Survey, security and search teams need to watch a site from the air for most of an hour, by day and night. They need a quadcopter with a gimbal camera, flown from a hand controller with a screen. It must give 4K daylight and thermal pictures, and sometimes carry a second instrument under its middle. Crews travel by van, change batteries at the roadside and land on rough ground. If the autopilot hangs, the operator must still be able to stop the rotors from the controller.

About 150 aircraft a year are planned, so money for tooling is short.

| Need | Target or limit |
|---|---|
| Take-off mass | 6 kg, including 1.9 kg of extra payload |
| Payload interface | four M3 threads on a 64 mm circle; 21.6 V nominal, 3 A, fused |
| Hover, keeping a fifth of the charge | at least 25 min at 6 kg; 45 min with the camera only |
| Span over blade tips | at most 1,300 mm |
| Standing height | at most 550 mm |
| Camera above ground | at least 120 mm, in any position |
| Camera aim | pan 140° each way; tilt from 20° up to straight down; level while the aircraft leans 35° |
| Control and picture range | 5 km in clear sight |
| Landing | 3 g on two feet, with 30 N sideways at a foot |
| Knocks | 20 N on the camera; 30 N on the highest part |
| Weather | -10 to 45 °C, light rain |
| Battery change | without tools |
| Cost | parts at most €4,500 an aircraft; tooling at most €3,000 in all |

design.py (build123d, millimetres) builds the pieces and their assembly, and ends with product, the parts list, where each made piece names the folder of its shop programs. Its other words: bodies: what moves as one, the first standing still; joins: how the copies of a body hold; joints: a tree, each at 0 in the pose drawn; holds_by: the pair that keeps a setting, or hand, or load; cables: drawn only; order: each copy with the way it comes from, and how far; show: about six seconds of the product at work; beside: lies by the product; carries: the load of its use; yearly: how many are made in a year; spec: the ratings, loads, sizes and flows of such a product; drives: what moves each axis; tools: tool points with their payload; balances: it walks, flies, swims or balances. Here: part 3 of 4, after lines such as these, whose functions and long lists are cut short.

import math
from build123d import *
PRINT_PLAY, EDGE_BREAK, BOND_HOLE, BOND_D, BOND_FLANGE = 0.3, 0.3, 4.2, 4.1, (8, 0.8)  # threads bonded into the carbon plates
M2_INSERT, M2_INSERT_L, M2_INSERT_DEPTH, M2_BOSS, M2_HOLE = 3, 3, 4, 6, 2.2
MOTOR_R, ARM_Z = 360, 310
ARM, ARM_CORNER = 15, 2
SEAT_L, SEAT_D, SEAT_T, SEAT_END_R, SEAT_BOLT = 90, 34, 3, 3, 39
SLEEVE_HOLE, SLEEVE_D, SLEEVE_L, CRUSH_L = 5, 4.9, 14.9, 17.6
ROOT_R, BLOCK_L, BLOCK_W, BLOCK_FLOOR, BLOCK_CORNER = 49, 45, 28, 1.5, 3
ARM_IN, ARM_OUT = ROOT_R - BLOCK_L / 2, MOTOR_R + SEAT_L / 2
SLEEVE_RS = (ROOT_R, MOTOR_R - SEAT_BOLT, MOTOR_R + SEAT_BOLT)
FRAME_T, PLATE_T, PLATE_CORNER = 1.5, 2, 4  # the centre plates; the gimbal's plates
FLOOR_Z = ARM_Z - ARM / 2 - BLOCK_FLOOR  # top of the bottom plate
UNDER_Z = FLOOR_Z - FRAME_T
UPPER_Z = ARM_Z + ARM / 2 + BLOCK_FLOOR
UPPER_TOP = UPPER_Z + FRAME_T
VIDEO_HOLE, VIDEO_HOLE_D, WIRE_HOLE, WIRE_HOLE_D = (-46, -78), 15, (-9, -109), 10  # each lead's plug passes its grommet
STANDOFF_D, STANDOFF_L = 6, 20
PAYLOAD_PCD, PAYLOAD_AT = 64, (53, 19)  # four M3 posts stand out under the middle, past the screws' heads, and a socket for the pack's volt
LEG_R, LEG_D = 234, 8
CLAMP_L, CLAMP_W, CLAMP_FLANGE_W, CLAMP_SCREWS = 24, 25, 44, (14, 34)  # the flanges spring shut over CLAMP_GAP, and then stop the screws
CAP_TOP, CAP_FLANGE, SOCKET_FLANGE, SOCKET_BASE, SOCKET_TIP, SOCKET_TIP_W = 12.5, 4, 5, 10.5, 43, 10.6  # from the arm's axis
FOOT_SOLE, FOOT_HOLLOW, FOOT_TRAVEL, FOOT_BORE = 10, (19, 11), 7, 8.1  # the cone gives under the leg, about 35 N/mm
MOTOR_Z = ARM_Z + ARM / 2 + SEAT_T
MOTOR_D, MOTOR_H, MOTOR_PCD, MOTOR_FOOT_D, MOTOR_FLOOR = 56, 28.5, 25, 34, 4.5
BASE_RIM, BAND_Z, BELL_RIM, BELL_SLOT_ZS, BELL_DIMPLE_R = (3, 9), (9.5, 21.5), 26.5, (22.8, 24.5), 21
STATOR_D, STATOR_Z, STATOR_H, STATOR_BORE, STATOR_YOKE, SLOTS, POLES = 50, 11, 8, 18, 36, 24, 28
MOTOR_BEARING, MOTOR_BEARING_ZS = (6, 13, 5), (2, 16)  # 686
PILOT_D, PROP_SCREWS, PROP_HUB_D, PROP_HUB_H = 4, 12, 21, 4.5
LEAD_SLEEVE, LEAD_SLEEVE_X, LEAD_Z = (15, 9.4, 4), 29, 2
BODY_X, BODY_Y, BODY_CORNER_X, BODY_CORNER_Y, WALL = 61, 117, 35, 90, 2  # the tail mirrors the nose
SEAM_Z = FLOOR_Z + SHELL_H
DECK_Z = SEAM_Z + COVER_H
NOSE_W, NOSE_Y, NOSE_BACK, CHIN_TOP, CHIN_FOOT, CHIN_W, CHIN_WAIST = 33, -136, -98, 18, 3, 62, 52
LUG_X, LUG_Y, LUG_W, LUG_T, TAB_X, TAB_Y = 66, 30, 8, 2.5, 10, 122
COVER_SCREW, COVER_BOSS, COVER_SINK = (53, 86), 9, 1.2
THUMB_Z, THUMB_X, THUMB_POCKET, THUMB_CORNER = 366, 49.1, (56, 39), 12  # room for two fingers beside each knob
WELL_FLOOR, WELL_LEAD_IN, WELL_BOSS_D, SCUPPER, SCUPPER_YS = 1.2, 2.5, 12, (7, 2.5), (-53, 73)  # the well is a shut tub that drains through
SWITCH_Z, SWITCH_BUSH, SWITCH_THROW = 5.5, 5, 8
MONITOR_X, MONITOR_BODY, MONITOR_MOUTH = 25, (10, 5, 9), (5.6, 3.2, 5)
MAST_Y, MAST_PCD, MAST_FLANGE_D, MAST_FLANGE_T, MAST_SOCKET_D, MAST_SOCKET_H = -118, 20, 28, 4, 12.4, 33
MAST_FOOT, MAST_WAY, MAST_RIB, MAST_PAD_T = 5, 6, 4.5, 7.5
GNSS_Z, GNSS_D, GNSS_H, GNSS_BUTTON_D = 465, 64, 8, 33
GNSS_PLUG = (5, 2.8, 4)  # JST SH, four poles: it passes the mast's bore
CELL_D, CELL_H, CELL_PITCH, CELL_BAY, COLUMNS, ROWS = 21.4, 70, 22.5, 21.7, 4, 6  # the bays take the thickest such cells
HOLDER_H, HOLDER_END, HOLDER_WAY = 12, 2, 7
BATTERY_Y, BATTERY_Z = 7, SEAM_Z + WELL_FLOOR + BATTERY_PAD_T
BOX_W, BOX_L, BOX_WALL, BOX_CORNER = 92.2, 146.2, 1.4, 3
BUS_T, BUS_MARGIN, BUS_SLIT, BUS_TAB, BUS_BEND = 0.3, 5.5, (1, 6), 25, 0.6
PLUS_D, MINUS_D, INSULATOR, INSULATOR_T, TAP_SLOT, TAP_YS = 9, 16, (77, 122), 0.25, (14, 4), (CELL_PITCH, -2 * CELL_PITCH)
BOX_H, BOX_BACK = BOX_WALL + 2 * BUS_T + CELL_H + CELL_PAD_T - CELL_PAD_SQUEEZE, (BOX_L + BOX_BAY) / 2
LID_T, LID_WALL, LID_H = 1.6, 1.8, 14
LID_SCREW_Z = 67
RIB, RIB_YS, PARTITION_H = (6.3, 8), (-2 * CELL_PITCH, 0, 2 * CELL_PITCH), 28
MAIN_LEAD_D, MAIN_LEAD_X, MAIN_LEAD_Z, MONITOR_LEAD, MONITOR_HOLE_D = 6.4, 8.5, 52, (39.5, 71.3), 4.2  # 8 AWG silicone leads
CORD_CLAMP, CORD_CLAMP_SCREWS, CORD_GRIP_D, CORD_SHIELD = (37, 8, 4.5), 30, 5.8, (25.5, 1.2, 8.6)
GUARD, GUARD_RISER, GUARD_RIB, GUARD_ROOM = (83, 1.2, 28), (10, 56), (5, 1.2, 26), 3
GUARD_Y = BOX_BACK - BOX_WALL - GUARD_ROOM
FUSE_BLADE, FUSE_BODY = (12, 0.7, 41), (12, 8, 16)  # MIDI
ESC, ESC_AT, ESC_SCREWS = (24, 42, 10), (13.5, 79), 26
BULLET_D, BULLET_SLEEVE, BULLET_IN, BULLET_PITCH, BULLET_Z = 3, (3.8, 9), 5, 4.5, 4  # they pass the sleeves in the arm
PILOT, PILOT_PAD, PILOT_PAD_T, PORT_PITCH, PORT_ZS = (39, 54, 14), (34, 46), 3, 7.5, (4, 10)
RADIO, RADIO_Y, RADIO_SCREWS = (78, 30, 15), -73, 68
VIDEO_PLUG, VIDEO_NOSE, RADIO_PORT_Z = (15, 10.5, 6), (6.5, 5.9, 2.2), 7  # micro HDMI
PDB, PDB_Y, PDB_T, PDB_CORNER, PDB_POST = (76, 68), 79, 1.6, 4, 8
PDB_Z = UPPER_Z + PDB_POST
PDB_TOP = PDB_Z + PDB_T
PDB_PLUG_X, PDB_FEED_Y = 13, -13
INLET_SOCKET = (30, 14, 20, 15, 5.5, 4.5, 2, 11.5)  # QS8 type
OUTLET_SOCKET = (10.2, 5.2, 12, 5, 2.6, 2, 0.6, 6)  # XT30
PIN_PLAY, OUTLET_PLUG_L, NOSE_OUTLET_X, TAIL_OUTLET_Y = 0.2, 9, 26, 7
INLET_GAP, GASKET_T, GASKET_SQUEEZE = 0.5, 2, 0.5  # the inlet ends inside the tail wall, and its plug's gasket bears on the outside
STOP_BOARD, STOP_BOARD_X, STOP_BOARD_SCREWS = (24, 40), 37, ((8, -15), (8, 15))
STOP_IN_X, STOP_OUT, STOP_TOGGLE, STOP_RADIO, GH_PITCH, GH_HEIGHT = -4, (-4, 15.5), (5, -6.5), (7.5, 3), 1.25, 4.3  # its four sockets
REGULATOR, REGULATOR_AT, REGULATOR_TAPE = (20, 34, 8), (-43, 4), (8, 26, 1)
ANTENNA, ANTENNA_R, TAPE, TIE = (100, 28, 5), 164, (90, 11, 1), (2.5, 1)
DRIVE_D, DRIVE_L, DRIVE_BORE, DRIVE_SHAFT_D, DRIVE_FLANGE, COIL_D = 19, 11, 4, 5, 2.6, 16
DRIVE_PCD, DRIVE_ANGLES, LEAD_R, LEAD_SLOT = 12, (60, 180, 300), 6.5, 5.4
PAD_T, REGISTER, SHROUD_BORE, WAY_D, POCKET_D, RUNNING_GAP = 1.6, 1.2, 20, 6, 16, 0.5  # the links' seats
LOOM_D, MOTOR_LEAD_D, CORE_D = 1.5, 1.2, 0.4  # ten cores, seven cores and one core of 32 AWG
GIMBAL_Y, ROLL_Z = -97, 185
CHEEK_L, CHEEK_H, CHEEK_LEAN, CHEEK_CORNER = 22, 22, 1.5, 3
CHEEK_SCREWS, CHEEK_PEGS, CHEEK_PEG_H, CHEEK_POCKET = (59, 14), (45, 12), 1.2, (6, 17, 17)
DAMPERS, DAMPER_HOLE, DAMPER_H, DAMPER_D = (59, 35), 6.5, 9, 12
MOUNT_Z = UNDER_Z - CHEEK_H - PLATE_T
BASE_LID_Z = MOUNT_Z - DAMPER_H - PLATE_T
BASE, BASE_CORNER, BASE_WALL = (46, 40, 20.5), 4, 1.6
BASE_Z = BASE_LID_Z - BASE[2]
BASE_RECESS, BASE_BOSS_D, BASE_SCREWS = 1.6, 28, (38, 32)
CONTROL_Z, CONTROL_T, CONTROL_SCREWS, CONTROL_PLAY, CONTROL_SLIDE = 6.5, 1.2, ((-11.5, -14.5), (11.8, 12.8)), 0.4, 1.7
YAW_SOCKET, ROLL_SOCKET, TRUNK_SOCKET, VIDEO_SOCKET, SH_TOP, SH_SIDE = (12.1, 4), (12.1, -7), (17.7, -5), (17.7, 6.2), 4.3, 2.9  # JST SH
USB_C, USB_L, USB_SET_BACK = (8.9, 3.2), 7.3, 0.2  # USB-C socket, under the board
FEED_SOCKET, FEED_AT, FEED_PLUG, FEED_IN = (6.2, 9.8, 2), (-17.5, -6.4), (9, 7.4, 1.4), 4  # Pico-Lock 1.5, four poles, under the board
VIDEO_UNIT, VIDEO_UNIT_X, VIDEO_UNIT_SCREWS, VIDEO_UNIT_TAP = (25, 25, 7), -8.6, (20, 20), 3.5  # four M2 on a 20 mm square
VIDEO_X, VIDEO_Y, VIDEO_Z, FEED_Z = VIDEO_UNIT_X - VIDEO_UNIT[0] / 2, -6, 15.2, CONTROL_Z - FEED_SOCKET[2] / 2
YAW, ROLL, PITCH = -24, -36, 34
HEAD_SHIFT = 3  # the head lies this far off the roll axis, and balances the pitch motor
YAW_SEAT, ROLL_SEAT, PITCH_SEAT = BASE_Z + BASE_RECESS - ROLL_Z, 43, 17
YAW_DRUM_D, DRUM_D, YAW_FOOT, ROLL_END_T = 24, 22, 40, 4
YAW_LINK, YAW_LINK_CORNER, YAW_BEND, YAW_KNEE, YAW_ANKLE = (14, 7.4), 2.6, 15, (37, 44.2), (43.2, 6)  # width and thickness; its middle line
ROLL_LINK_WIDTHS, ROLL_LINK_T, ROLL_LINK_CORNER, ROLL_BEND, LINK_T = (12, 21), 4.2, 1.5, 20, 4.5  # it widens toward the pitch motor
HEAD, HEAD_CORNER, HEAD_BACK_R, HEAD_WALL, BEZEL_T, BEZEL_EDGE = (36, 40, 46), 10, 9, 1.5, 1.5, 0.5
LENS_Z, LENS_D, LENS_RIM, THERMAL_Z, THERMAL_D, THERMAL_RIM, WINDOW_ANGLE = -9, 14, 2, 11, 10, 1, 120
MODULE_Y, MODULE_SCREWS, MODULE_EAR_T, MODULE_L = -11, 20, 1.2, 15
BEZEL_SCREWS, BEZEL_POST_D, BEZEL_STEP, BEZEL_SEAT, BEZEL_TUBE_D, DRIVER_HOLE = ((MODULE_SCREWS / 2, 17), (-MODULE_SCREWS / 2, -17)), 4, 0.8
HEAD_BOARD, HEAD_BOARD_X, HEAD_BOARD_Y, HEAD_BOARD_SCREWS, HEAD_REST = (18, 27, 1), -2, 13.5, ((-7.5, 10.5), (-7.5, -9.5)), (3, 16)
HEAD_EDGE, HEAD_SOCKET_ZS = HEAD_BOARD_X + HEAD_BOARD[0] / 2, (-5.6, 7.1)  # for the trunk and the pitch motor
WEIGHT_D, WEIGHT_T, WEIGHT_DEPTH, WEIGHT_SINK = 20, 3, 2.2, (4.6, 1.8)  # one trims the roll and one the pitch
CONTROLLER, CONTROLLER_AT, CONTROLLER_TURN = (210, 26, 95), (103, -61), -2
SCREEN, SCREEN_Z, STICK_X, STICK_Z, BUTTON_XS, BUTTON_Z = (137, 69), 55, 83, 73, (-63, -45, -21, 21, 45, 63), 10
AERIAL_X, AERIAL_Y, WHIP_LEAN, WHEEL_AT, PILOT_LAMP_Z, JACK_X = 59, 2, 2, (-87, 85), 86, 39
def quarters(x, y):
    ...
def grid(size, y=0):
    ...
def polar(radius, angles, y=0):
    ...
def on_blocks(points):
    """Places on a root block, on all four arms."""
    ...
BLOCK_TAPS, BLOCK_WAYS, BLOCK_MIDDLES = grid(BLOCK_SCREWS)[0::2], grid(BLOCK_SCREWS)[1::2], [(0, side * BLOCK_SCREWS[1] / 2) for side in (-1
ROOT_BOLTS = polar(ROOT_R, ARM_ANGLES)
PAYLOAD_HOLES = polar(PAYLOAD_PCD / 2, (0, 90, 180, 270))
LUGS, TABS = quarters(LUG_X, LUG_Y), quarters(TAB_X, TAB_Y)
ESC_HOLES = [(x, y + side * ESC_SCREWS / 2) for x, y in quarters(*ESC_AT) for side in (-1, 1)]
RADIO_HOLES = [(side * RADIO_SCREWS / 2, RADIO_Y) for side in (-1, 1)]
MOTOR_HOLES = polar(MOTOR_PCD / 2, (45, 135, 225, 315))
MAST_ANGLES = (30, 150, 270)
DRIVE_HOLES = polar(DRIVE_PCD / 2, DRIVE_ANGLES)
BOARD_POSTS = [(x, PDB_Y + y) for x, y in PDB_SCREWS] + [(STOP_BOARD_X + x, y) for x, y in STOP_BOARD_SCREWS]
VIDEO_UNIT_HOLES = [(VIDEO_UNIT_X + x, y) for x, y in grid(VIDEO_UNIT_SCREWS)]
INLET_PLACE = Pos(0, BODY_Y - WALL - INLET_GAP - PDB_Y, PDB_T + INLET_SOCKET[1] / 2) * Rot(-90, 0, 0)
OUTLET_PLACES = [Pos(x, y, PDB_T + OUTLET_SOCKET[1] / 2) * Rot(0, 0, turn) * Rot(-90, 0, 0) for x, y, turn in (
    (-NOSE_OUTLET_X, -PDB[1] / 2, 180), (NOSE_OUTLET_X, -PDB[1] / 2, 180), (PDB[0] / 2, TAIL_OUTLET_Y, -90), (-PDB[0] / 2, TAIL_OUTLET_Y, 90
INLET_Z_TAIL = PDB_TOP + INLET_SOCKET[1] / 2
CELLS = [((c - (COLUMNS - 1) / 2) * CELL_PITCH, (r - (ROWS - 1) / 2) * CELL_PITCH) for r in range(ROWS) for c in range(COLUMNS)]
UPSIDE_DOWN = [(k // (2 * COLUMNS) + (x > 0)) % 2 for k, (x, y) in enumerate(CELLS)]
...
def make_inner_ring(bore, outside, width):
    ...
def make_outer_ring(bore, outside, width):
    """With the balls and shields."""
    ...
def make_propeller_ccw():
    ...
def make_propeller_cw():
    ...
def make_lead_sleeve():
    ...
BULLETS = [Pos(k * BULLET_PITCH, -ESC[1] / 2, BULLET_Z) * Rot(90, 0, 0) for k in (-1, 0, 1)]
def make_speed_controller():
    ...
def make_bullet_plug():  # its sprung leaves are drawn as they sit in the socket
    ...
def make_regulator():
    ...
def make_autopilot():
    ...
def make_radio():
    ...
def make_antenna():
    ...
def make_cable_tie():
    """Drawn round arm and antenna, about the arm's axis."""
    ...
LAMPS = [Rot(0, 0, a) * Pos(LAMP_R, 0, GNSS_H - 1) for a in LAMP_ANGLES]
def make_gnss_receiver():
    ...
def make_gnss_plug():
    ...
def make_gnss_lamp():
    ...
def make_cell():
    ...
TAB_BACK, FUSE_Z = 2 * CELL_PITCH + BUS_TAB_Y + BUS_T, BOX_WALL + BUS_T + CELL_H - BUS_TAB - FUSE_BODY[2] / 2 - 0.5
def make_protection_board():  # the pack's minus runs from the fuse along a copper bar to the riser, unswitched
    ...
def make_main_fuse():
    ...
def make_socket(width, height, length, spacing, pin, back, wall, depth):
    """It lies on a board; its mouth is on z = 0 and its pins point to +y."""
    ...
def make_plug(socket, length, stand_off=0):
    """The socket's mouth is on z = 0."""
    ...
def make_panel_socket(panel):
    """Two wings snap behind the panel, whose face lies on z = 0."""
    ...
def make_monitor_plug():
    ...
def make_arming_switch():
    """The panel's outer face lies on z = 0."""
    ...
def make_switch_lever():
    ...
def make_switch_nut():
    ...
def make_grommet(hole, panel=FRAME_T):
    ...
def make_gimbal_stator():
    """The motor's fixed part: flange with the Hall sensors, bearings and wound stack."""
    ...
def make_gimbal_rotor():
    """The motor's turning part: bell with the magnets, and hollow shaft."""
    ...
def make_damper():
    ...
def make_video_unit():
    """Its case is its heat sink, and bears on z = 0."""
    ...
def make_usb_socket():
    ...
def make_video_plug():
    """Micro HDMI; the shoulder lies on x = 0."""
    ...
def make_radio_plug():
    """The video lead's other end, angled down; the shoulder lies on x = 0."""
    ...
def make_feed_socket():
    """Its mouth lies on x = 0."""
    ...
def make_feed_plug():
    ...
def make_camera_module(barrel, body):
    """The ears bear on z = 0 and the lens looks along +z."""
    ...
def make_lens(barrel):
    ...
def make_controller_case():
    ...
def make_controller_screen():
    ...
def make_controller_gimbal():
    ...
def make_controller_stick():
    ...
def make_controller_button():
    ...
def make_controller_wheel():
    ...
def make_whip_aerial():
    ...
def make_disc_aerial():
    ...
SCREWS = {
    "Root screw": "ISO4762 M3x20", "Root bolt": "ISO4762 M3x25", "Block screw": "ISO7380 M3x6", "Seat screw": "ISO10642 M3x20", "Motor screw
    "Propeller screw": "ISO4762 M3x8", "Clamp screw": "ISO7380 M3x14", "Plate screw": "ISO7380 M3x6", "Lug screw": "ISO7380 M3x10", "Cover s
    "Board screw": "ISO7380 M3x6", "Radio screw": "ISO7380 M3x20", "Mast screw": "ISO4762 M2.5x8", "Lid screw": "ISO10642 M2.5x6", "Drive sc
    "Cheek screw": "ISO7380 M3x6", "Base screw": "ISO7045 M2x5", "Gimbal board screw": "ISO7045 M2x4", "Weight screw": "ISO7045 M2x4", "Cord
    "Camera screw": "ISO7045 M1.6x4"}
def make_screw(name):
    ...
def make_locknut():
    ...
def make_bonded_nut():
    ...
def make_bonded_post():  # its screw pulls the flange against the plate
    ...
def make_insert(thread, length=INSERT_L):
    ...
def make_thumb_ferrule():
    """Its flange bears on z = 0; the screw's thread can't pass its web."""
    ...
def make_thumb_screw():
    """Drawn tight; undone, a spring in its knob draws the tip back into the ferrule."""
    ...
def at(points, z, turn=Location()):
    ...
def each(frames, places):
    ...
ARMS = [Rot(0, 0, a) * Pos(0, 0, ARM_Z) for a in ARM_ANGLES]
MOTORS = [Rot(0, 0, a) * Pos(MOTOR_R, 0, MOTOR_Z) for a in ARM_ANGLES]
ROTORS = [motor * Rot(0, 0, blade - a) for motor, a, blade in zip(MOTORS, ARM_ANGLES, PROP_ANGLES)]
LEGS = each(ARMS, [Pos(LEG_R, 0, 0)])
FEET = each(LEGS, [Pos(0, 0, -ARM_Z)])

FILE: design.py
ANTENNAS = [ARMS[2] * Pos(ANTENNA_R, 0, 0) * Rot(90, 0, 0), ARMS[3] * Pos(ANTENNA_R, 0, 0)]
MAST, PACK, PDB_AT = Pos(0, MAST_Y, 0), Pos(0, BATTERY_Y, BATTERY_Z), Pos(0, PDB_Y, PDB_Z)
SWITCH = Pos(0, NOSE_Y, SEAM_Z + SWITCH_Z) * Rot(90, 0, 0)
ESCS = [Pos(x, y, FLOOR_Z) * Rot(0, 0, 180 * (y < 0)) for x, y in quarters(*ESC_AT)]
INLET_AT, OUTLETS, STOP_AT = PDB_AT * INLET_PLACE, each([PDB_AT], OUTLET_PLACES), Pos(STOP_BOARD_X, 0, PDB_Z)
PLUG_STAND_OFF, MAIN_PLUG_L = INLET_GAP + WALL + GASKET_T - GASKET_SQUEEZE, INLET_SOCKET[2]
MONITOR_AT = Pos(MONITOR_X, BODY_Y, INLET_Z_TAIL) * Rot(-90, 0, 0)
THUMBS = [PACK * box_side(s, 0, THUMB_Z - BATTERY_Z, THUMB_X - BOX_W / 2) for s in (-1, 1)]
CELL_PLACES = [PACK * Pos(x, y, BOX_WALL + BUS_T + CELL_H / 2) * Rot(180 * way, 0, 0) for (x, y), way in zip(CELLS, UPSIDE_DOWN)]
BUS_TOP = BOX_WALL + BUS_T + CELL_H
BUSES = [(-CELL_PITCH, CELL_PITCH, BOX_WALL, 0), (CELL_PITCH, CELL_PITCH, BOX_WALL, 0), (0, -2 * CELL_PITCH, BOX_WALL, 90),
         (-CELL_PITCH, -CELL_PITCH, BUS_TOP, 0), (CELL_PITCH, -CELL_PITCH, BUS_TOP, 0)]
INSULATORS = [Pos(0, 0, BOX_WALL + BUS_T + INSULATOR_T) * Rot(0, 180, 0), Pos(0, 0, BUS_TOP - INSULATOR_T)]
END_BUSES = [(-CELL_PITCH, 2 * CELL_PITCH), (CELL_PITCH, 2 * CELL_PITCH)]
LID_SIDES = [(side, y) for side in (-1, 1) for y in RIB_YS[::2]]

GIMBAL = Pos(0, GIMBAL_Y, ROLL_Z)
YAWED = GIMBAL * Rot(0, 0, YAW)
ROLLED = YAWED * Rot(0, ROLL, 0)
PITCHED = ROLLED * Pos(-HEAD_SHIFT, 0, 0) * Rot(PITCH, 0, 0)
BASE_AT = Pos(0, GIMBAL_Y, BASE_Z)
STATORS = [GIMBAL * YAW_PLANE, YAWED * ROLL_PLANE, PITCHED * PITCH_PLANE]
BELLS = [YAWED * YAW_ROTOR_PLANE, ROLLED * ROLL_ROTOR_PLANE, ROLLED * PITCH_ROTOR_PLANE]

CAPS = [seat * FLIP * Pos(0, 0, wall) for seat, wall in ((BELLS[0] * ROTOR_SEAT, YAW_END_T), (STATORS[1], ROLL_END_T), (BELLS[2] * ROTOR_SEAT, LINK_T))]
WEIGHTS = each([PITCHED], WEIGHT_SEATS)
HEAD_BOARD_AT = PITCHED * Pos(0, HEAD_BOARD_Y, 0) * FORWARD
FEED_MOUTH = BASE_AT * Pos(FEED_AT[0] - FEED_SOCKET[0] / 2, FEED_AT[1], FEED_Z)
CHEEKS = [Pos(0, GIMBAL_Y, MOUNT_Z + PLATE_T) * Rot(0, 0, turn) for turn in (0, 180)]
CHEEK_ENDS = [(x, y) for x, y in grid(CHEEK_SCREWS) if x > 0]
MODULES = [PITCHED * Pos(0, MODULE_Y, z) * FORWARD for z in (LENS_Z, THERMAL_Z)]
LENS_SEAT = Pos(0, 0, HEAD[1] / 2 + MODULE_Y - 2.6)
HANDSET = Pos(*CONTROLLER_AT, 0) * Rot(0, 0, CONTROLLER_TURN)
HANDSET_FACE = HANDSET * Plane.XZ.offset(CONTROLLER[1] / 2).location

if __name__ == "__main__":
    screws = {name: make_screw(size) for name, size in SCREWS.items()}
    locknut, insert_m4, insert_m3, insert_m25, seat_sleeve = make_locknut(), make_insert(4), make_insert(3), make_insert(2.5), make_seat_sleeve()
    standoff, insert_m2 = make_ring(3, STANDOFF_D, STANDOFF_L), make_insert(2, M2_INSERT_L)
    board_post, bonded_nut, arm_bush = make_bonded_post(), make_bonded_nut(), make_arm_bush()
    thumb_ferrule, thumb_screw, battery_pad, holder = make_thumb_ferrule(), make_thumb_screw(), make_battery_pad(), make_cell_holder()
    bullet, motor_socket, motor_plug = make_bullet_plug(), make_socket(*OUTLET_SOCKET), make_plug(OUTLET_SOCKET, OUTLET_PLUG_L)
    arm, sleeve, block, seat, lead_sleeve = make_arm(), make_crush_sleeve(), make_root_block(), make_motor_seat(), make_lead_sleeve()
    leg_cap, leg_socket, leg, foot = make_leg_cap(), make_leg_socket(), make_leg(), make_foot()
    motor_base, stator, windings = make_motor_base(), make_motor_stator(), make_motor_windings()
    motor_ring, bell, motor_shaft = make_motor_ring(), make_motor_bell(), make_motor_shaft()
    motor_outer, motor_inner = make_outer_ring(*MOTOR_BEARING), make_inner_ring(*MOTOR_BEARING)
    propeller_ccw, propeller_cw = make_propeller_ccw(), make_propeller_cw()
    esc, antenna, tape, tie, lamp = make_speed_controller(), make_antenna(), make_antenna_tape(), make_cable_tie(), make_gnss_lamp()
    cell, insulator, bus_plate, end_bus, cell_pad = make_cell(), make_cell_insulator(), make_bus_plate(), make_end_bus(), make_cell_pad()
    cheek, damper, joint_cap, weight = make_gimbal_cheek(), make_damper(), make_joint_cap(), make_balance_weight()
    gimbal_stator, gimbal_rotor = make_gimbal_stator(), make_gimbal_rotor()
    stick_ball, stick, button = make_controller_gimbal(), make_controller_stick(), make_controller_button()
    assembly = Compound(children=[
        Pos(0, 0, UNDER_Z) * make_bottom_plate(),  # Bottom plate-1
        Pos(0, 0, UPPER_Z) * make_upper_plate(),  # Upper plate-1
        *[p * block for p in each(ARMS, [Pos(ROOT_R, 0, FLOOR_Z - ARM_Z), FLIP * Pos(ROOT_R, 0, FLOOR_Z - ARM_Z)])],  # Root block
        *[p * screws["Block screw"] for p in at(on_blocks(BLOCK_MIDDLES), UNDER_Z, FLIP)],  # Block screw
        *[p * screws["Root screw"] for p in at(on_blocks(BLOCK_WAYS), UNDER_Z, FLIP) + at(on_blocks(BLOCK_TAPS), UPPER_TOP)],  # Root screw
        *[p * screws["Root bolt"] for p in at(ROOT_BOLTS, UNDER_Z, FLIP)],  # Root bolt
        *[p * board_post for p in at(PAYLOAD_HOLES, FLOOR_Z, FLIP)],  # Payload post
        Pos(*PAYLOAD_AT, UNDER_Z) * Rot(0, 0, 90) * FLIP * make_panel_socket(FRAME_T),  # Payload socket-1
        *[p * arm for p in each(ARMS, [Pos(ARM_IN, 0, 0)])],  # Arm
        *[p * arm_bush for p in each(ARMS, [Pos(ARM_IN, 0, 0) * Rot(0, -90, 0), Pos(ARM_OUT, 0, 0) * Rot(0, 90, 0)])],  # Arm bush
        *[p * sleeve for p in each(ARMS, [Pos(ROOT_R, 0, -CRUSH_L / 2)])],  # Crush sleeve
        *[p * seat_sleeve for p in each(ARMS, [Pos(r, 0, -ARM / 2) for r in SLEEVE_RS[1:]])],  # Seat sleeve
        *[p * seat for p in each(MOTORS, [Pos(0, 0, -SEAT_T)])],  # Motor seat
        *[p * screws["Seat screw"] for p in each(MOTORS, at([(-SEAT_BOLT, 0), (SEAT_BOLT, 0)], -0.04))],  # Seat screw
        *[p * screws["Motor screw"] for p in each(MOTORS, at(MOTOR_HOLES, 0.04 - SEAT_T, FLIP))],  # Motor screw
        *[p * motor_base for p in MOTORS],  # Motor base
        *[p * stator for p in each(MOTORS, [Pos(0, 0, STATOR_Z)])],  # Motor stator
        *[p * windings for p in each(MOTORS, [Pos(0, 0, STATOR_Z)])],  # Motor windings
        *[p * motor_outer for p in each(MOTORS, [Pos(0, 0, z) for z in MOTOR_BEARING_ZS])],  # Motor bearing outer
        *[p * motor_inner for p in each(ROTORS, [Pos(0, 0, z) for z in MOTOR_BEARING_ZS])],  # Motor bearing inner
        *[p * motor_shaft for p in ROTORS],  # Motor shaft
        *[p * motor_ring for p in each(ROTORS, [Pos(0, 0, BAND_Z[0])])],  # Motor magnet ring
        *[p * bell for p in ROTORS],  # Motor bell
        *[p * lead_sleeve for p in each(MOTORS, [Pos(LEAD_SLEEVE_X, 0, LEAD_Z)])],  # Lead sleeve
        *[p * propeller_ccw for p in each(ROTORS[0::2], [Pos(0, 0, MOTOR_H)])],  # Propeller CCW
        *[p * propeller_cw for p in each(ROTORS[1::2], [Pos(0, 0, MOTOR_H)])],  # Propeller CW
        *[p * screws["Propeller screw"] for p in each(ROTORS, at(polar(PROP_SCREWS / 2, (0, 180)), MOTOR_H + PROP_HUB_H))],  # Propeller screw
        *[p * leg_cap for p in LEGS],  # Leg cap
        *[p * leg_socket for p in LEGS],  # Leg socket
        *[p * screws["Clamp screw"] for p in each(LEGS, at(grid(CLAMP_SCREWS), CAP_FLANGE))],  # Clamp screw
        *[p * locknut for p in each(LEGS, at(grid(CLAMP_SCREWS), -SOCKET_FLANGE, FLIP))],  # Clamp nut
        *[p * leg for p in each(FEET, [Pos(0, 0, FOOT_SOLE)])],  # Leg
        *[p * foot for p in FEET],  # Foot
        *[p * tape for p in each(ANTENNAS, [Pos(0, 0, ARM / 2)])],  # Antenna tape
        *[p * antenna for p in each(ANTENNAS, [Pos(0, 0, ARM / 2 + TAPE[2])])],  # Antenna
        *[p * tie for p in ANTENNAS],  # Cable tie
        *[p * esc for p in ESCS],  # Speed controller
        *[p * bullet for p in each(ESCS, BULLETS)],  # Bullet plug
        *[p * screws["Plate screw"] for p in at(ESC_HOLES + TABS, UNDER_Z, FLIP)],  # Plate screw
        Pos(*VIDEO_HOLE, UNDER_Z) * make_grommet(VIDEO_HOLE_D),  # Video grommet-1
        Pos(*WIRE_HOLE, UNDER_Z) * make_grommet(WIRE_HOLE_D),  # Wire grommet-1
        Pos(0, 0, UPPER_TOP) * make_autopilot_pad(),  # Autopilot pad-1
        Pos(0, 0, UPPER_TOP + PILOT_PAD_T) * make_autopilot(),  # Autopilot-1
        Pos(0, RADIO_Y, UPPER_TOP) * make_radio(),  # Radio-1
        Pos(-RADIO[0] / 2, VIDEO_HOLE[1], UPPER_TOP + RADIO_PORT_Z) * make_radio_plug(),  # Radio plug-1
        Pos(*REGULATOR_AT, UPPER_TOP) * make_regulator_tape(),  # Regulator tape-1
        Pos(*REGULATOR_AT, UPPER_TOP + REGULATOR_TAPE[2]) * make_regulator(),  # Regulator-1
        *[p * bonded_nut for p in at(RADIO_HOLES, UPPER_Z, FLIP)],  # Radio nut
        *[p * screws["Radio screw"] for p in at(RADIO_HOLES, UPPER_TOP + RADIO[2])],  # Radio screw
        PDB_AT * make_power_board(),  # Power board-1
        STOP_AT * make_stop_board(),  # Stop board-1
        *[p * board_post for p in at(BOARD_POSTS, UPPER_Z)],  # Board post
        *[p * screws["Board screw"] for p in at(BOARD_POSTS, PDB_TOP)],  # Board screw
        *[p * motor_socket for p in OUTLETS],  # Motor socket
        *[p * motor_plug for p in OUTLETS],  # Motor plug
        INLET_AT * make_socket(*INLET_SOCKET),  # Battery socket-1
        INLET_AT * make_plug(INLET_SOCKET, MAIN_PLUG_L, PLUG_STAND_OFF),  # Battery plug-1
        INLET_AT * Pos(0, 0, PLUG_STAND_OFF - GASKET_T) * make_plug_gasket(),  # Plug gasket-1
        *[p * standoff for p in at(ROOT_BOLTS, UPPER_TOP)],  # Standoff
        *[p * cheek for p in CHEEKS],  # Gimbal cheek
        *[p * screws["Cheek screw"] for p in at(grid(CHEEK_SCREWS, GIMBAL_Y), FLOOR_Z) + at(grid(CHEEK_SCREWS, GIMBAL_Y), MOUNT_Z, FLIP)],  # Cheek screw
        *[Pos(x, BATTERY_Y, SEAM_Z + WELL_FLOOR) * battery_pad for x, _ in ROOT_BOLTS[:2]],  # Battery pad
        Pos(0, 0, FLOOR_Z) * make_shell(),  # Shell-1
        *[p * screws["Lug screw"] for p in at(LUGS, UNDER_Z, FLIP)],  # Lug screw
        *[p * locknut for p in at(LUGS, FLOOR_Z + LUG_T)],  # Lug nut
        *[p * insert_m3 for p in at(quarters(*COVER_SCREW), SEAM_Z) + at(TABS, FLOOR_Z, FLIP) + each(CHEEKS, at(CHEEK_ENDS, CHEEK_H) + at(CHEEK_ENDS, 0, FLIP))],  # Insert M3
        *[PACK * box_side(s, 0, THUMB_Z - BATTERY_Z) * insert_m4 for s in (-1, 1)],  # Insert M4
        *[p * insert_m25 for p in at(polar(MAST_PCD / 2, MAST_ANGLES, MAST_Y), DECK_Z) + each([PACK], [box_side(s, y, LID_SCREW_Z) for s, y in LID_SIDES])],  # Small insert
        Pos(0, 0, SEAM_Z) * make_cover(),  # Cover-1
        *[p * screws["Cover screw"] for p in at(quarters(*COVER_SCREW), DECK_Z - COVER_SINK)],  # Cover screw
        SWITCH * make_arming_switch(),  # Arming switch-1
        SWITCH * Pos(0, 0, 1) * Rot(SWITCH_THROW, 0, 0) * make_switch_lever(),  # Switch lever-1
        SWITCH * make_switch_nut(),  # Switch nut-1
        MONITOR_AT * make_panel_socket(WALL),  # Monitor socket-1
        MONITOR_AT * Pos(0, 0, 1.5) * make_monitor_plug(),  # Monitor plug-1
        MAST * Pos(0, 0, DECK_Z) * make_mast_base(),  # Mast base-1
        MAST * Pos(0, 0, DECK_Z + MAST_FOOT) * make_mast(),  # Mast-1
        MAST * Pos(0, 0, GNSS_Z) * make_mast_cup(),  # Mast cup-1
        MAST * Pos(0, 0, GNSS_Z) * make_gnss_receiver(),  # GNSS receiver-1
        MAST * Pos(0, 0, GNSS_Z + GNSS_PLUG[2]) * make_gnss_plug(),  # GNSS plug-1
        *[MAST * Pos(0, 0, GNSS_Z) * p * lamp for p in LAMPS],  # GNSS lamp
        *[MAST * p * screws["Mast screw"] for p in at(polar(MAST_PCD / 2, MAST_ANGLES), DECK_Z + MAST_FLANGE_T) + at(polar(MAST_PCD / 2, MAST_ANGLES), GNSS_Z - MAST_FLANGE_T, FLIP)],  # Mast screw
        PACK * make_battery_box(),  # Battery box-1
        *[p * cell for p in CELL_PLACES],  # Cell
        *[PACK * Pos(0, 0, z) * holder for z in (BUS_TOP - CELL_H + HOLDER_END, BUS_TOP - HOLDER_END - HOLDER_H)],  # Cell holder
        *[PACK * p * insulator for p in INSULATORS],  # Cell insulator
        *[PACK * Pos(x, y, z) * Rot(0, 0, a) * bus_plate for x, y, z, a in BUSES],  # Bus plate
        *[PACK * p * end_bus for p in at(END_BUSES, BUS_TOP)],  # End bus
        *[PACK * Pos(s * CELL_PITCH, 0, BUS_TOP + BUS_T) * cell_pad for s in (-1, 1)],  # Cell pad
        PACK * Pos(CELL_PITCH, TAB_BACK + FUSE_BLADE[1] / 2, FUSE_Z) * make_main_fuse(),  # Main fuse-1
        PACK * Pos(0, GUARD_Y, BOX_WALL) * make_protection_board(),  # Protection board-1
        PACK * Pos(0, BOX_BACK + CORD_CLAMP[1] / 2, MAIN_LEAD_Z) * make_cord_clamp(),  # Cord clamp-1
        *[PACK * p * screws["Cord screw"] for p in at(CORD_CLAMP_HOLES, MAIN_LEAD_Z + CORD_CLAMP[2])],  # Cord screw
        PACK * Pos(0, 0, BOX_H) * make_battery_lid(),  # Battery lid-1
        PACK * Pos(*MONITOR_LEAD, BOX_H) * make_grommet(MONITOR_HOLE_D, LID_T),  # Lid grommet-1
        *[PACK * box_side(s, y, LID_SCREW_Z, PRINT_PLAY + LID_WALL - 0.05) * screws["Lid screw"] for s, y in LID_SIDES],  # Lid screw
        *[p * thumb_ferrule for p in THUMBS],  # Thumb ferrule
        *[p * thumb_screw for p in THUMBS],  # Thumb screw
        Pos(0, GIMBAL_Y, MOUNT_Z) * make_gimbal_frame(),  # Gimbal frame-1
        *[p * damper for p in at(grid(DAMPERS, GIMBAL_Y), MOUNT_Z - DAMPER_H)],  # Damper
        Pos(0, GIMBAL_Y, BASE_LID_Z) * make_gimbal_lid(),  # Gimbal lid-1
        *[BASE_AT * p * screws["Base screw"] for p in at(grid(BASE_SCREWS) + VIDEO_UNIT_HOLES, BASE[2] + PLATE_T)],  # Base screw
        BASE_AT * Pos(VIDEO_UNIT_X, 0, BASE[2]) * make_video_unit(),  # Video unit-1
        BASE_AT * make_gimbal_base(),  # Gimbal base-1
        *[p * insert_m2 for p in each([BASE_AT], at(grid(BASE_SCREWS), BASE[2]) + at(CONTROL_SCREWS, CONTROL_Z)) + each([HEAD_BOARD_AT], at(HEAD_BOARD_SCREWS, 0)) + WEIGHTS],  # Insert M2
        BASE_AT * Pos(0, 0, CONTROL_Z) * make_control_board(),  # Control board-1
        BASE_AT * Pos(0, USB_SET_BACK - BASE[1] / 2, CONTROL_Z - USB_C[1] / 2) * make_usb_socket(),  # USB socket-1
        BASE_AT * Pos(VIDEO_X, VIDEO_Y, VIDEO_Z) * make_video_plug(),  # Video plug-1
        FEED_MOUTH * make_feed_socket(),  # Feed socket-1
        FEED_MOUTH * make_feed_plug(),  # Feed plug-1
        *[p * gimbal_stator for p in STATORS],  # Gimbal stator
        *[p * gimbal_rotor for p in BELLS],  # Gimbal rotor
        *[p * screws["Drive screw"] for p in each(STATORS + each(BELLS, [ROTOR_SEAT]), at(DRIVE_HOLES, -PAD_T, FLIP))],  # Drive screw
        YAWED * make_yaw_arm(),  # Yaw arm-1
        ROLLED * make_roll_arm(),  # Roll arm-1
        *[p * joint_cap for p in CAPS],  # Joint cap
        PITCHED * make_camera_head(),  # Camera head-1
        PITCHED * make_camera_bezel(),  # Camera bezel-1
        *[p * weight for p in WEIGHTS],  # Balance weight
        *[p * Pos(0, 0, WEIGHT_T - WEIGHT_SINK[1]) * screws["Weight screw"] for p in WEIGHTS],  # Weight screw
        MODULES[0] * make_camera_module(LENS_D, LENS_D),  # Camera module-1
        MODULES[0] * LENS_SEAT * make_lens(LENS_D),  # Camera lens-1
        MODULES[1] * make_camera_module(THERMAL_D, THERMAL_D + 3),  # Thermal core-1
        MODULES[1] * LENS_SEAT * make_lens(THERMAL_D),  # Thermal lens-1
        HEAD_BOARD_AT * make_head_board(),  # Head board-1
        *[p * screws["Gimbal board screw"] for p in each([BASE_AT], at(CONTROL_SCREWS, CONTROL_Z + CONTROL_T)) + each([HEAD_BOARD_AT], at(HEAD_BOARD_SCREWS, HEAD_BOARD[2]))],  # Gimbal board screw
        *[PITCHED * Pos(x, MODULE_Y + MODULE_EAR_T, z) * BACKWARD * screws["Camera screw"] for x, z in MODULE_HOLES],  # Camera screw
        *[PITCHED * Pos(x, MODULE_Y + BEZEL_SEAT, z) * BACKWARD * screws["Camera screw"] for x, z in BEZEL_SCREWS],  # Camera screw
        HANDSET * make_controller_case(),  # Controller case-1
        HANDSET_FACE * Pos(0, SCREEN_Z, -1.5) * make_controller_screen(),  # Controller screen-1
        *[HANDSET_FACE * Pos(s * STICK_X, STICK_Z, -5) * stick_ball for s in (-1, 1)],  # Controller stick ball
        *[HANDSET_FACE * Pos(s * STICK_X, STICK_Z, 1) * stick for s in (-1, 1)],  # Controller stick
        *[HANDSET_FACE * Pos(x, BUTTON_Z, -1.5) * button for x in BUTTON_XS],  # Controller button
        HANDSET * Pos(WHEEL_AT[0], 0, WHEEL_AT[1]) * FORWARD * make_controller_wheel(),  # Controller wheel-1
        HANDSET * Pos(-AERIAL_X, AERIAL_Y, CONTROLLER[2]) * Rot(-WHIP_LEAN, WHIP_LEAN, 0) * make_whip_aerial(),  # Whip aerial-1
        HANDSET * Pos(AERIAL_X, AERIAL_Y, CONTROLLER[2]) * make_disc_aerial(),  # Disc aerial-1
    ])


# ---------------------------------------------------------------- harness

def way(body, corners, radius, place=Location()):
    """A lead from corner to corner, in bends of this radius or of the corner's own fourth number."""
    points = [(place * Pos(*c[:3])).position for c in corners]
    through = [(points[0], points[1] - points[0])]
    for a, b, c, corner in zip(points, points[1:], points[2:], corners[1:]):
        u, v, r = (b - a).normalized(), (c - b).normalized(), (*corner, radius)[3]
        half = math.radians(u.get_angle(v)) / 2
        crown = [(b + (v - u).normalized() * r * (1 / math.cos(half) - 1), u + v)] if half > 0.5 else []
        through += [(b - u * r * math.tan(half), u), *crown, (b + v * r * math.tan(half), v)]
    through.append((points[-1], points[-1] - points[-2]))
    kept = [step for step, last in zip(through, [None, *through]) if not last or (step[0] - last[0]).length > 0.3]
    return [[body, [round(n, 2) for n in p], [round(n, 3) for n in d.normalized()]] for p, d in kept]


def lead(d, colour, corners, body="frame", place=Location(), side=(1, 1)):
    return {"d": d, "finish": f"{colour} rubber", "through": way(body, [(side[0] * c[0], side[1] * c[1], *c[2:]) for c in corners], 3.25 * d, place)}


def on_arm(r, across, z):
    return ((r - across) / math.sqrt(2), (r + across) / math.sqrt(2), z)


def spot(place, *offset):
    return tuple((place * Pos(*offset)).position)


SIDES, POLES_OF_PLUG = quarters(1, 1), ((-1, "red"), (1, "black"))
ESC_IN, ESC_OUT, ESC_SIDE, ESC_Z = ESC_AT[1] - ESC[1] / 2, ESC_AT[1] + ESC[1] / 2, ESC_AT[0] + ESC[0] / 2, FLOOR_Z + BULLET_Z
PDB_EDGE, PDB_PORT, STOP_TOP = PDB_Y - PDB[1] / 2, PDB_TOP + GH_HEIGHT / 2, PDB_TOP + GH_HEIGHT
LANE_Z, TOP_LANE_Z, LOW_PORT, HIGH_PORT = SEAM_Z - 4.5, SEAM_Z - 1.7, *[UPPER_TOP + PILOT_PAD_T + z for z in PORT_ZS]
PILOT_END, RADIO_BACK, REGULATOR_Z = PILOT[1] / 2, RADIO_Y + RADIO[1] / 2, UPPER_TOP + REGULATOR_TAPE[2] + REGULATOR[2] / 2
MONITOR_Y, MONITOR_TOP, TAP_Z = GUARD_Y - GUARD[1] / 2, BOX_WALL + GUARD[2], BUS_TOP + 0.6
TAP_X, ARM_LANE, MAIN_LOOP_Y = 26, ARM_Z - 4.3, 160
VIDEO_PORT, DAMPER_LANE = BASE_Z + VIDEO_Z, BASE_LID_Z + PLATE_T + 4.4
BOARD_TOP, UNIT_UNDER, UNIT_SIDE = BASE_Z + CONTROL_Z + CONTROL_T - ROLL_Z, BASE_LID_Z - VIDEO_UNIT[2] - ROLL_Z, VIDEO_UNIT_X + VIDEO_UNIT[0] / 2

SOCKET_TOP, HEAD_PORT, MODULE_BACK = BOARD_TOP + SH_TOP, HEAD_BOARD_Y - HEAD_BOARD[2] - SH_SIDE / 2, MODULE_Y + MODULE_L
LOOM_R, MOTOR_LEAD_R, LOOM_OFF = 3.05 * LOOM_D, 3.05 * MOTOR_LEAD_D, LOOM_D / 2 + 0.03


def phase_lead(side, top, reach, across, z, lift, k):
    """From the windings over the seat, round into the arm's open end, past the sleeves and to its bullet plug."""
    loop, turn = ARM_OUT + reach, on_arm(ARM_IN - 19, across, z + lift)
    x, y = ESC_AT[0] + k * BULLET_PITCH, ESC_IN - BULLET_SLEEVE[1]
    rise = [on_arm(LEG_R, across, z), on_arm(ANTENNA_R, across, z + lift)] * bool(lift)
    return lead(2.4, "red", [on_arm(MOTOR_R + 20.5, top, MOTOR_Z + STATOR_Z - 1.2), on_arm(MOTOR_R + 20.5, top, MOTOR_Z + LEAD_Z), (*on_arm(loop, top, MOTOR_Z + LEAD_Z), 7.3),
                             (*on_arm(loop, across, z), 7.3), *rise, turn, (turn[0], y - 5 - x + turn[0], z + lift), (x, y - 5, ESC_Z), (x, y, ESC_Z)], side=side)


def nose_supply(outlet, pole, colour):
    """Up in the nose, back over radio and autopilot, and down into its plug."""
    x, y, z = spot(outlet, pole * OUTLET_SOCKET[3] / 2, 0, OUTLET_PLUG_L)
    start, lane, riser = abs(x) - 6, abs(x) - 3, -ESC_OUT - 9
    return lead(2.6, colour, [(start, -ESC_OUT, ESC_Z), (start, riser, ESC_Z), (start, riser, LANE_Z), (start, RADIO_Y, LANE_Z), (lane, -PILOT_END - 15, LANE_Z),
                              (lane, 16, LANE_Z), (abs(x), y - 5, z), (abs(x), y, z)], side=(math.copysign(1, x), 1))


def tail_supply(outlet, pole, colour):
    x, y, z = spot(outlet, pole * OUTLET_SOCKET[3] / 2, 0, OUTLET_PLUG_L)
    riser = abs(x) + 8.8
    return lead(2.6, colour, [(ESC_SIDE, y, ESC_Z), (riser, y, ESC_Z), (riser, y, z), (abs(x), y, z)], side=(math.copysign(1, x), 1))


def throttle_lead(k, side, end):
    """From the stop board over the autopilot, and down a window of the upper plate."""
    x, y, z = STOP_BOARD_X + STOP_OUT[0] + 2 * GH_PITCH * (k - 1.5), STOP_OUT[1], ESC_Z + 4.3
    cross, riser, lane = y - 10 - 2 * k, end * (PDB_EDGE - 3), side * 4.5
    return lead(1.5, "white", [(x, y, STOP_TOP), (x, y, TOP_LANE_Z), (x, cross, TOP_LANE_Z), (lane, cross, TOP_LANE_Z), (lane, riser, TOP_LANE_Z), (lane, riser, z), (lane, end * ESC_IN, z)])


def antenna_lead(place, side):
    start = [spot(place, -ANTENNA[0] / 2 - run, ANTENNA[1] / 2 - 2, ARM / 2 + TAPE[2] + ANTENNA[2] / 2) for run in (0, 7)]
    low, lane = UPPER_TOP + 1.7, BODY_X - WALL - 2.5
    bend = on_arm(66, 0, low)
    return lead(1.4, "grey", [*[(abs(x), y, z) for x, y, z in start], on_arm(94, 0, low), bend, (bend[0], 34, low), (lane, 26, low), (lane, -22, low), (46, -36, low + 9),
                              (33, RADIO_BACK + 8, low + 9), (33, RADIO_BACK, low + 9)], side=(side, 1))


def cell_tap(x, tail):
    return lead(0.7, "white", [(x, MONITOR_Y, MONITOR_TOP), (x, MONITOR_Y, TAP_Z), *tail], place=PACK)


def gimbal_feed(shift):
    """Down through the bottom plate, out between the dampers, round the video plug and into the gimbal's base."""
    x, y = WIRE_HOLE[0] + shift, WIRE_HOLE[1]
    lane, (end_x, end_y, end_z) = GIMBAL_Y - 4 + shift, spot(FEED_MOUTH, FEED_IN - FEED_PLUG[0], shift, 0)
    return [(x, RADIO_BACK + 6, LANE_Z), (x, y, LANE_Z), (x, y, UNDER_Z - 7), (x - 5, lane, DAMPER_LANE), (-45, lane, DAMPER_LANE, 6), (-45, lane - 15, end_z + 4, 6),
            (end_x - 7, end_y, end_z), (end_x, end_y, end_z)]


def loom(d, colour, *runs):
    return {"d": d, "finish": f"{colour} rubber", "through": [point for body, place, corners in runs for point in way(body, corners, 3.05 * d, place)]}


def along_yaw_arm(side, off, end):
    """From the yaw shaft, where it is free to twist, through the yaw arm to behind the roll motor, whose rim the three looms pass in a row."""
    lane, row = side * LOOM_OFF, side * (LOOM_D + MOTOR_LEAD_D) / 2
    return ("yaw", YAWED, [(lane, off, YAW_SEAT - DRIVE_L + 3), (lane, off, YAW_KNEE[1]), (row, *YAW_KNEE, YAW_BEND), (row, YAW_ANKLE[0] - 1, YAW_ANKLE[1] + 10),
                           (row, ROLL_SEAT + 1, DRIVE_D / 2), *end])


def to_head(side, start, end):
    """Through all three shafts and both arms; the two looms lie side by side."""
    lane, behind = side * LOOM_OFF, ROLL_SEAT + ROLL_END_T - 1.4
    return [("frame", GIMBAL, [*start, (lane, -0.5, YAW_SEAT - 2)]),
            along_yaw_arm(side, -0.5, [(lane, behind, -0.6), (lane, ROLL_SEAT - 4, -0.6)]),
            ("roll", ROLLED, [(-0.7, ROLL_FACE + 4, lane), (-0.7, ROLL_KNEE[1], lane), (*ROLL_KNEE, lane, ROLL_BEND), (ROLL_KNEE[0], -0.7, lane), (PITCH_FACE - 4, -0.7, lane)]),
            ("head", PITCHED, [(PITCH_SEAT + 2, 0, lane), *end])]


# Rails
#   21.6 V: 6S4P pack, 20 Ah, 180 A -> 125 A fuse in the minus -> 8 AWG leads -> 150 A anti-spark plug (pulling it isolates all) -> shunts on the power board
#     -> XT30 plugs and 16 AWG pairs -> four 40 A speed controllers -> bullet plugs and three 16 AWG phase leads each -> rotor motors (no encoders or brakes)
#     A motor takes 8 A from the pack in hover at 6 kg and 28 A at its peak torque, all four 112 A; the current signal reads to 132 A
#   21.6 V, 3 A: own fuse on the power board -> 22 AWG pair -> payload socket
#   12 V, 5 A: own fuse on the power board -> 22 AWG pair -> regulator -> 24 AWG pair, 3 A plug -> gimbal control board, 2.8 A with all three motors at their peak
#     -> three bridges, 0.8 A each; -> four-core lead -> video unit, 0.4 A, which feeds both cameras; -> converter, 3.3 V 0.1 A -> controller, Hall sensors and gyro
#   12 V, 1 A: own fuse and converter on the power board -> radio alone
#   5 V, 2 A: own fuse and converter on the power board -> eight-core lead, with the current and voltage signals and the pack's data -> autopilot -> stop board, GNSS and compass
# Signals
#   autopilot -> stop board -> four twisted pairs -> speed controllers; <-> radio; -> white serial lead -> gimbal; radio <- micro HDMI lead; two coaxial leads -> antennas
#   control board: the yaw motor's own lead, three phases and four Hall cores; the roll motor's, through the yaw shaft;
#     the trunk, through all three shafts to the head board, has the pitch motor's seven cores and the gyro's I2C and interrupt
#     These are threaded with their crimped contacts bare, which are then clicked into their keyed housings
#   thermal core -> flat cable -> camera -> the set's micro-coaxial cable, whose narrow plug passes all three shafts -> video unit -> micro HDMI
#   cell taps and thermistor -> the pack's monitor, which balances and warns but never switches off -> its own plug, data and ground only -> power board
#   stop: gates on the stop board pass the four throttle signals only while the toggle in the nose is on and the board's latch is at run
#     The latch starts at stop; only pulses from the radio's stop output, worked from the controller, turn it either way, and silence leaves it as it is
# A sleeved lead of several cores is drawn as one, and the small keyed plugs of signal leads are left off
cables = [
    *[phase_lead(side, *run) for side in SIDES for run in ((2.5, 8.3, 4, ARM_LANE, 0, -1), (-2.5, 8.3, -4, ARM_LANE, 2.6, 0), (0, 5.9, -4, ARM_LANE + 2.4, 2.6, 1))],
    *[supply(outlet, *pole) for supply, outlets in ((nose_supply, OUTLETS[:2]), (tail_supply, OUTLETS[2:])) for outlet in outlets for pole in POLES_OF_PLUG],
    *[throttle_lead(k, *place) for k, place in enumerate(((1, 1), (-1, 1), (-1, -1), (1, -1)))],
    *[lead(MAIN_LEAD_D, colour, [(MAIN_LEAD_X, BATTERY_Y + start, BATTERY_Z + MAIN_LEAD_Z), (MAIN_LEAD_X, MAIN_LOOP_Y, BATTERY_Z + MAIN_LEAD_Z),
                                 (INLET_SOCKET[3] / 2, MAIN_LOOP_Y, INLET_Z_TAIL), spot(INLET_AT, INLET_SOCKET[3] / 2, 0, PLUG_STAND_OFF + MAIN_PLUG_L)], side=(s, 1))
      for (s, colour), start in zip(POLES_OF_PLUG, (TAB_BACK, GUARD_Y))],
    lead(0.7, "white", [(-TAP_X, MONITOR_Y, MONITOR_TOP), (-TAP_X, MONITOR_Y, MAIN_LEAD_Z), (-TAP_X, TAB_BACK, MAIN_LEAD_Z)], place=PACK),
    *[cell_tap(s * 2.4, [(s * 2.4, -CELL_PITCH / 2, TAP_Z), (s * (CELL_PITCH / 2 - BUS_MARGIN), -CELL_PITCH / 2, TAP_Z - 0.2)]) for s in (-1, 1)],
    *[cell_tap(s * 1.2, [(s * 1.2, TAP_YS[0], TAP_Z), (s * 1.2, TAP_YS[0], BOX_WALL + BUS_T + HOLDER_END),
                         (s * (CELL_PITCH / 2 - BUS_MARGIN + 0.5), TAP_YS[0], BOX_WALL + BUS_T)]) for s in (-1, 1)],
    cell_tap(0, [(0, TAP_YS[1], TAP_Z), (0, TAP_YS[1], BOX_WALL + BUS_T)]),
    lead(1.8, "black", [spot(PACK, MONITOR_LEAD[0], MONITOR_Y, MONITOR_TOP), spot(PACK, *MONITOR_LEAD, MAIN_LEAD_Z), spot(PACK, *MONITOR_LEAD, BOX_H + 12),
                        (MONITOR_LEAD[0], BODY_CORNER_Y + 5, BATTERY_Z + BOX_H + 12), spot(MONITOR_AT, 0, 0, 22), spot(MONITOR_AT, 0, 0, 1.5 + MONITOR_BODY[2])]),
    lead(1.5, "black", [spot(MONITOR_AT, 0, 0, -MONITOR_BODY[2]), spot(MONITOR_AT, 0, 0, -MONITOR_BODY[2] - 5), (MONITOR_X, 94, TOP_LANE_Z), (PDB_PLUG_X, PDB_EDGE + 5, TOP_LANE_Z),
                        (PDB_PLUG_X, PDB_EDGE - 8, TOP_LANE_Z), (PDB_PLUG_X, PDB_EDGE - 8, PDB_PORT), (PDB_PLUG_X, PDB_EDGE, PDB_PORT)]),
    lead(2.4, "black", [(0, PDB_EDGE, PDB_PORT), (0, PDB_EDGE - 5, PDB_PORT), (0, PILOT_END + 5, HIGH_PORT), (0, PILOT_END, HIGH_PORT)]),
    lead(2, "red", [(-PDB_PLUG_X, PDB_EDGE, PDB_PORT), (-PDB_PLUG_X, PDB_EDGE - 4, PDB_PORT), (-PDB_PLUG_X, PILOT_END + 4, LANE_Z), (-15, -PILOT_END - 6, LANE_Z),
                    (-17, RADIO_BACK + 6, PDB_PORT), (-17, RADIO_BACK, PDB_PORT)]),
    *[lead(1.3, colour, [(PDB[0] / 2, PDB_Y + PDB_FEED_Y + s * GH_PITCH, PDB_PORT), (PAYLOAD_AT[0] + s, PDB_Y + PDB_FEED_Y + s * GH_PITCH, PDB_PORT),
                         (PAYLOAD_AT[0] + s, PAYLOAD_AT[1] - s, PDB_PORT), (PAYLOAD_AT[0] + s, PAYLOAD_AT[1] - s, UNDER_Z + MONITOR_BODY[2])]) for s, colour in POLES_OF_PLUG],
    *[lead(1.3, colour, [(-PDB[0] / 2, PDB_Y + PDB_FEED_Y - s * GH_PITCH, PDB_PORT), (s - 46, PDB_Y + PDB_FEED_Y - s * GH_PITCH, PDB_PORT), (s - 46, 40, PDB_PORT),
                         (s - 46, 27, REGULATOR_Z), (s - 46, REGULATOR_AT[1] + REGULATOR[1] / 2, REGULATOR_Z)]) for s, colour in POLES_OF_PLUG],
    *[lead(1.3, colour, [(s - 38, REGULATOR_AT[1] - REGULATOR[1] / 2, REGULATOR_Z), (s - 38, s - 22, REGULATOR_Z), (s - 13, s - 36, REGULATOR_Z), *gimbal_feed(shift)])
      for (s, colour), shift in zip(POLES_OF_PLUG, (-1.6, 0))],
    lead(1, "white", [(-PORT_PITCH, -PILOT_END, HIGH_PORT), (-PORT_PITCH, -PILOT_END - 8, HIGH_PORT), *gimbal_feed(1.5)]),
    lead(2, "black", [(2 * PORT_PITCH, -PILOT_END, LOW_PORT), (2 * PORT_PITCH, RADIO_BACK, LOW_PORT)]),
    lead(2, "white", [(2 * PORT_PITCH, -PILOT_END, HIGH_PORT), (2 * PORT_PITCH, -PILOT_END - 7, HIGH_PORT), (STOP_BOARD_X + STOP_IN_X - 2, -PILOT_END - 7, PDB_PORT),
                      spot(STOP_AT, STOP_IN_X, -STOP_BOARD[1] / 2, PDB_PORT - PDB_Z)]),
    lead(3, "black", [(0, MAST_Y, GNSS_Z - 1), (0, MAST_Y, LANE_Z), (0, RADIO_BACK + 6, LANE_Z), (0, -PILOT_END - 8, HIGH_PORT), (0, -PILOT_END, HIGH_PORT)]),
    lead(1.2, "black", [(2.5, NOSE_Y + WALL + 7, SEAM_Z + SWITCH_Z), (2.5, NOSE_Y + 13, SEAM_Z + SWITCH_Z), (8, -112, TOP_LANE_Z), (8, RADIO_Y, TOP_LANE_Z),
                        (STOP_BOARD_X + STOP_TOGGLE[0], RADIO_BACK + 6, TOP_LANE_Z), spot(STOP_AT, *STOP_TOGGLE, TOP_LANE_Z - PDB_Z), spot(STOP_AT, *STOP_TOGGLE, STOP_TOP - PDB_Z)]),
    lead(1.2, "red", [(RADIO[0] / 2, RADIO_BACK - 6, PDB_PORT), (STOP_BOARD_X + STOP_RADIO[0], RADIO_BACK - 6, PDB_PORT), (STOP_BOARD_X + STOP_RADIO[0], RADIO_BACK + 10, LANE_Z),
                      spot(STOP_AT, *STOP_RADIO, LANE_Z - PDB_Z), spot(STOP_AT, *STOP_RADIO, STOP_TOP - PDB_Z)]),
    lead(3.8, "black", [(VIDEO_X - 24, GIMBAL_Y + VIDEO_Y, VIDEO_PORT), (-87, GIMBAL_Y + VIDEO_Y, VIDEO_PORT - 7, 16), (-80, -84, 279, 16), (*VIDEO_HOLE, UNDER_Z - 8),
                        (*VIDEO_HOLE, UPPER_TOP + RADIO_PORT_Z - VIDEO_PLUG[0])]),
    antenna_lead(ANTENNAS[0], 1),
    antenna_lead(ANTENNAS[1], -1),
    *[loom(CORE_D, colour, ("frame", GIMBAL, [(YAW_SOCKET[0], YAW_SOCKET[1] - k, SOCKET_TOP), (YAW_SOCKET[0], YAW_SOCKET[1] - k, SOCKET_TOP + 2.5),
                                              (LEAD_R - 0.5, -k * CORE_D, SOCKET_TOP + 2.5), (LEAD_R - 0.5, -k * CORE_D, YAW_SEAT)]))
      for k, colour in enumerate(("blue", "green", "yellow", "black", "red", "white", "grey"), -3)],
    loom(MOTOR_LEAD_D, "white", ("frame", GIMBAL, [(*ROLL_SOCKET, SOCKET_TOP), (*ROLL_SOCKET, SOCKET_TOP + MOTOR_LEAD_R), (6.2, -1.5, SOCKET_TOP + MOTOR_LEAD_R), (3.5, 0.8, BOARD_TOP),
                                                    (0, 1, YAW_SEAT + 2), (0, 1, YAW_SEAT - 2)]),
         along_yaw_arm(0, 1, [(0, ROLL_SEAT + 1.4, LEAD_R + 1), (0, ROLL_SEAT, LEAD_R - 1)])),
    loom(LOOM_D, "red", *to_head(1, [(*TRUNK_SOCKET, SOCKET_TOP), (*TRUNK_SOCKET, SOCKET_TOP + LOOM_R), (8.5, -1.5, SOCKET_TOP + LOOM_R), (LOOM_OFF, -0.5, YAW_SEAT + 3)],
                                 [(HEAD_EDGE + 5.2, 0, LOOM_OFF), (HEAD_EDGE + 5.2, HEAD_PORT, HEAD_SOCKET_ZS[0]), (HEAD_EDGE, HEAD_PORT, HEAD_SOCKET_ZS[0])])),
    loom(LOOM_D, "black", *to_head(-1, [(-LOOM_OFF, -0.5, UNIT_UNDER)], [(11, 0, -LOOM_OFF), (8.5, MODULE_BACK + 2.5, -5), (0, MODULE_BACK + LOOM_D / 2, LENS_Z)])),
    loom(MOTOR_LEAD_D, "white", ("head", PITCHED, [(PITCH_SEAT, 0, LEAD_R), (HEAD_EDGE + 4.5, 0, LEAD_R), (HEAD_EDGE + 4.5, HEAD_PORT, HEAD_SOCKET_ZS[1]), (HEAD_EDGE, HEAD_PORT, HEAD_SOCKET_ZS[1])])),
    *[loom(0.6, colour, ("frame", GIMBAL, [(VIDEO_SOCKET[0], y, SOCKET_TOP), (VIDEO_SOCKET[0], y, SOCKET_TOP + 6), (UNIT_SIDE, y, SOCKET_TOP + 6)]))
      for y, colour in zip((VIDEO_SOCKET[1] + k - 1.5 for k in range(4)), ("red", "white", "white", "black"))],
    *[lead(0.3, colour, [(x, MODULE_BACK, THERMAL_Z), (x, MODULE_BACK + 2, THERMAL_Z), (x, MODULE_BACK + 2, LENS_Z + 4), (x, MODULE_BACK, LENS_Z + 4)], "head", PITCHED)
      for x, colour in ((-4, "orange"), (-3, "red"), (-2, "black"))],
]


# ---------------------------------------------------------------- product

def named(name, first=1, count=1):
    return [f"{name}-{k}" for k in range(first, first + count)]


def nth(name, k, count=1):
    """The k-th set of so many copies, from 0."""
    return named(name, k * count + 1, count)


def axis(place, along=(0, 0, 1)):
    return [round(n, 5) for n in (place * Pos(*along)).position - place.position]


def put(copies, way_in, travel):
    return {"put": copies, "from": list(way_in), "travel": travel}


def group(name, first, *steps):
    return {"group": name, "steps": [{"put": first}, *steps]}


def tapped(d, pitch, points, z0, z1):
    return [{"male": False, "d": d, "pitch": pitch, "from": [x, y, z0], "to": [x, y, z1]} for x, y in points]


def made(folder, material, finish, **more):
    return {"folder": folder, "material": material, "finish": finish, **more}


def bought(name, material, finish, grams, **more):
    return {"bought": name, "material": material, "finish": finish, "grams": grams, **more}


ABOVE, BELOW = (0, 0, 1), (0, 0, -1)
ALU, BLACK, CARBON, SILVER = "aluminium 6061-T6", "#1d1d1f plastic", "#1b1c1e plastic", "#dcdee0 paint"
MOTOR = "brushless outrunner motor 5008, 340 KV, 24 slots, 28 poles, 25 V 35 A, shaft 4"
GIMBAL_MOTOR = "hollow-shaft brushless gimbal motor 1604 with bearings and Hall encoder, 19 x 11, bore 4, 12 V, 0.02 N m"
CAPTIVE = "captive panel screw M4, press-in, spring-loaded, knurled knob 12"
GNSS = "GNSS receiver with compass, status lamps and three brass M2.5 inserts, 5 V 0.5 W"
TOGGLE = "sub-miniature toggle switch M5, on-off, 28 V 1 A"
CAMERA, THERMAL = "4K camera head of a split camera set, with lens and micro-coaxial cable, 1 W", "thermal imaging core 256 x 192 with lens, 0.5 W"
HAND_UNIT = "hand controller with screen, battery and 2.4 GHz radio"
FIXED_MOTOR = (("Motor base", 1), ("Motor stator", 1), ("Motor windings", 1), ("Motor bearing outer", 2))
TURNING_MOTOR = (("Motor bearing inner", 2), ("Motor shaft", 1), ("Motor magnet ring", 1), ("Motor bell", 1))
PROPELLERS = ("Propeller CCW-1", "Propeller CW-1", "Propeller CCW-2", "Propeller CW-2")
ROTOR_NAMES = ("nose right rotor", "nose left rotor", "tail left rotor", "tail right rotor")
HANDSET_PARTS = ["Controller case-1", "Controller screen-1", *named("Controller stick ball", 1, 2), *named("Controller stick", 1, 2), *named("Controller button", 1, 6),
                 "Controller wheel-1", "Whip aerial-1", "Disc aerial-1"]
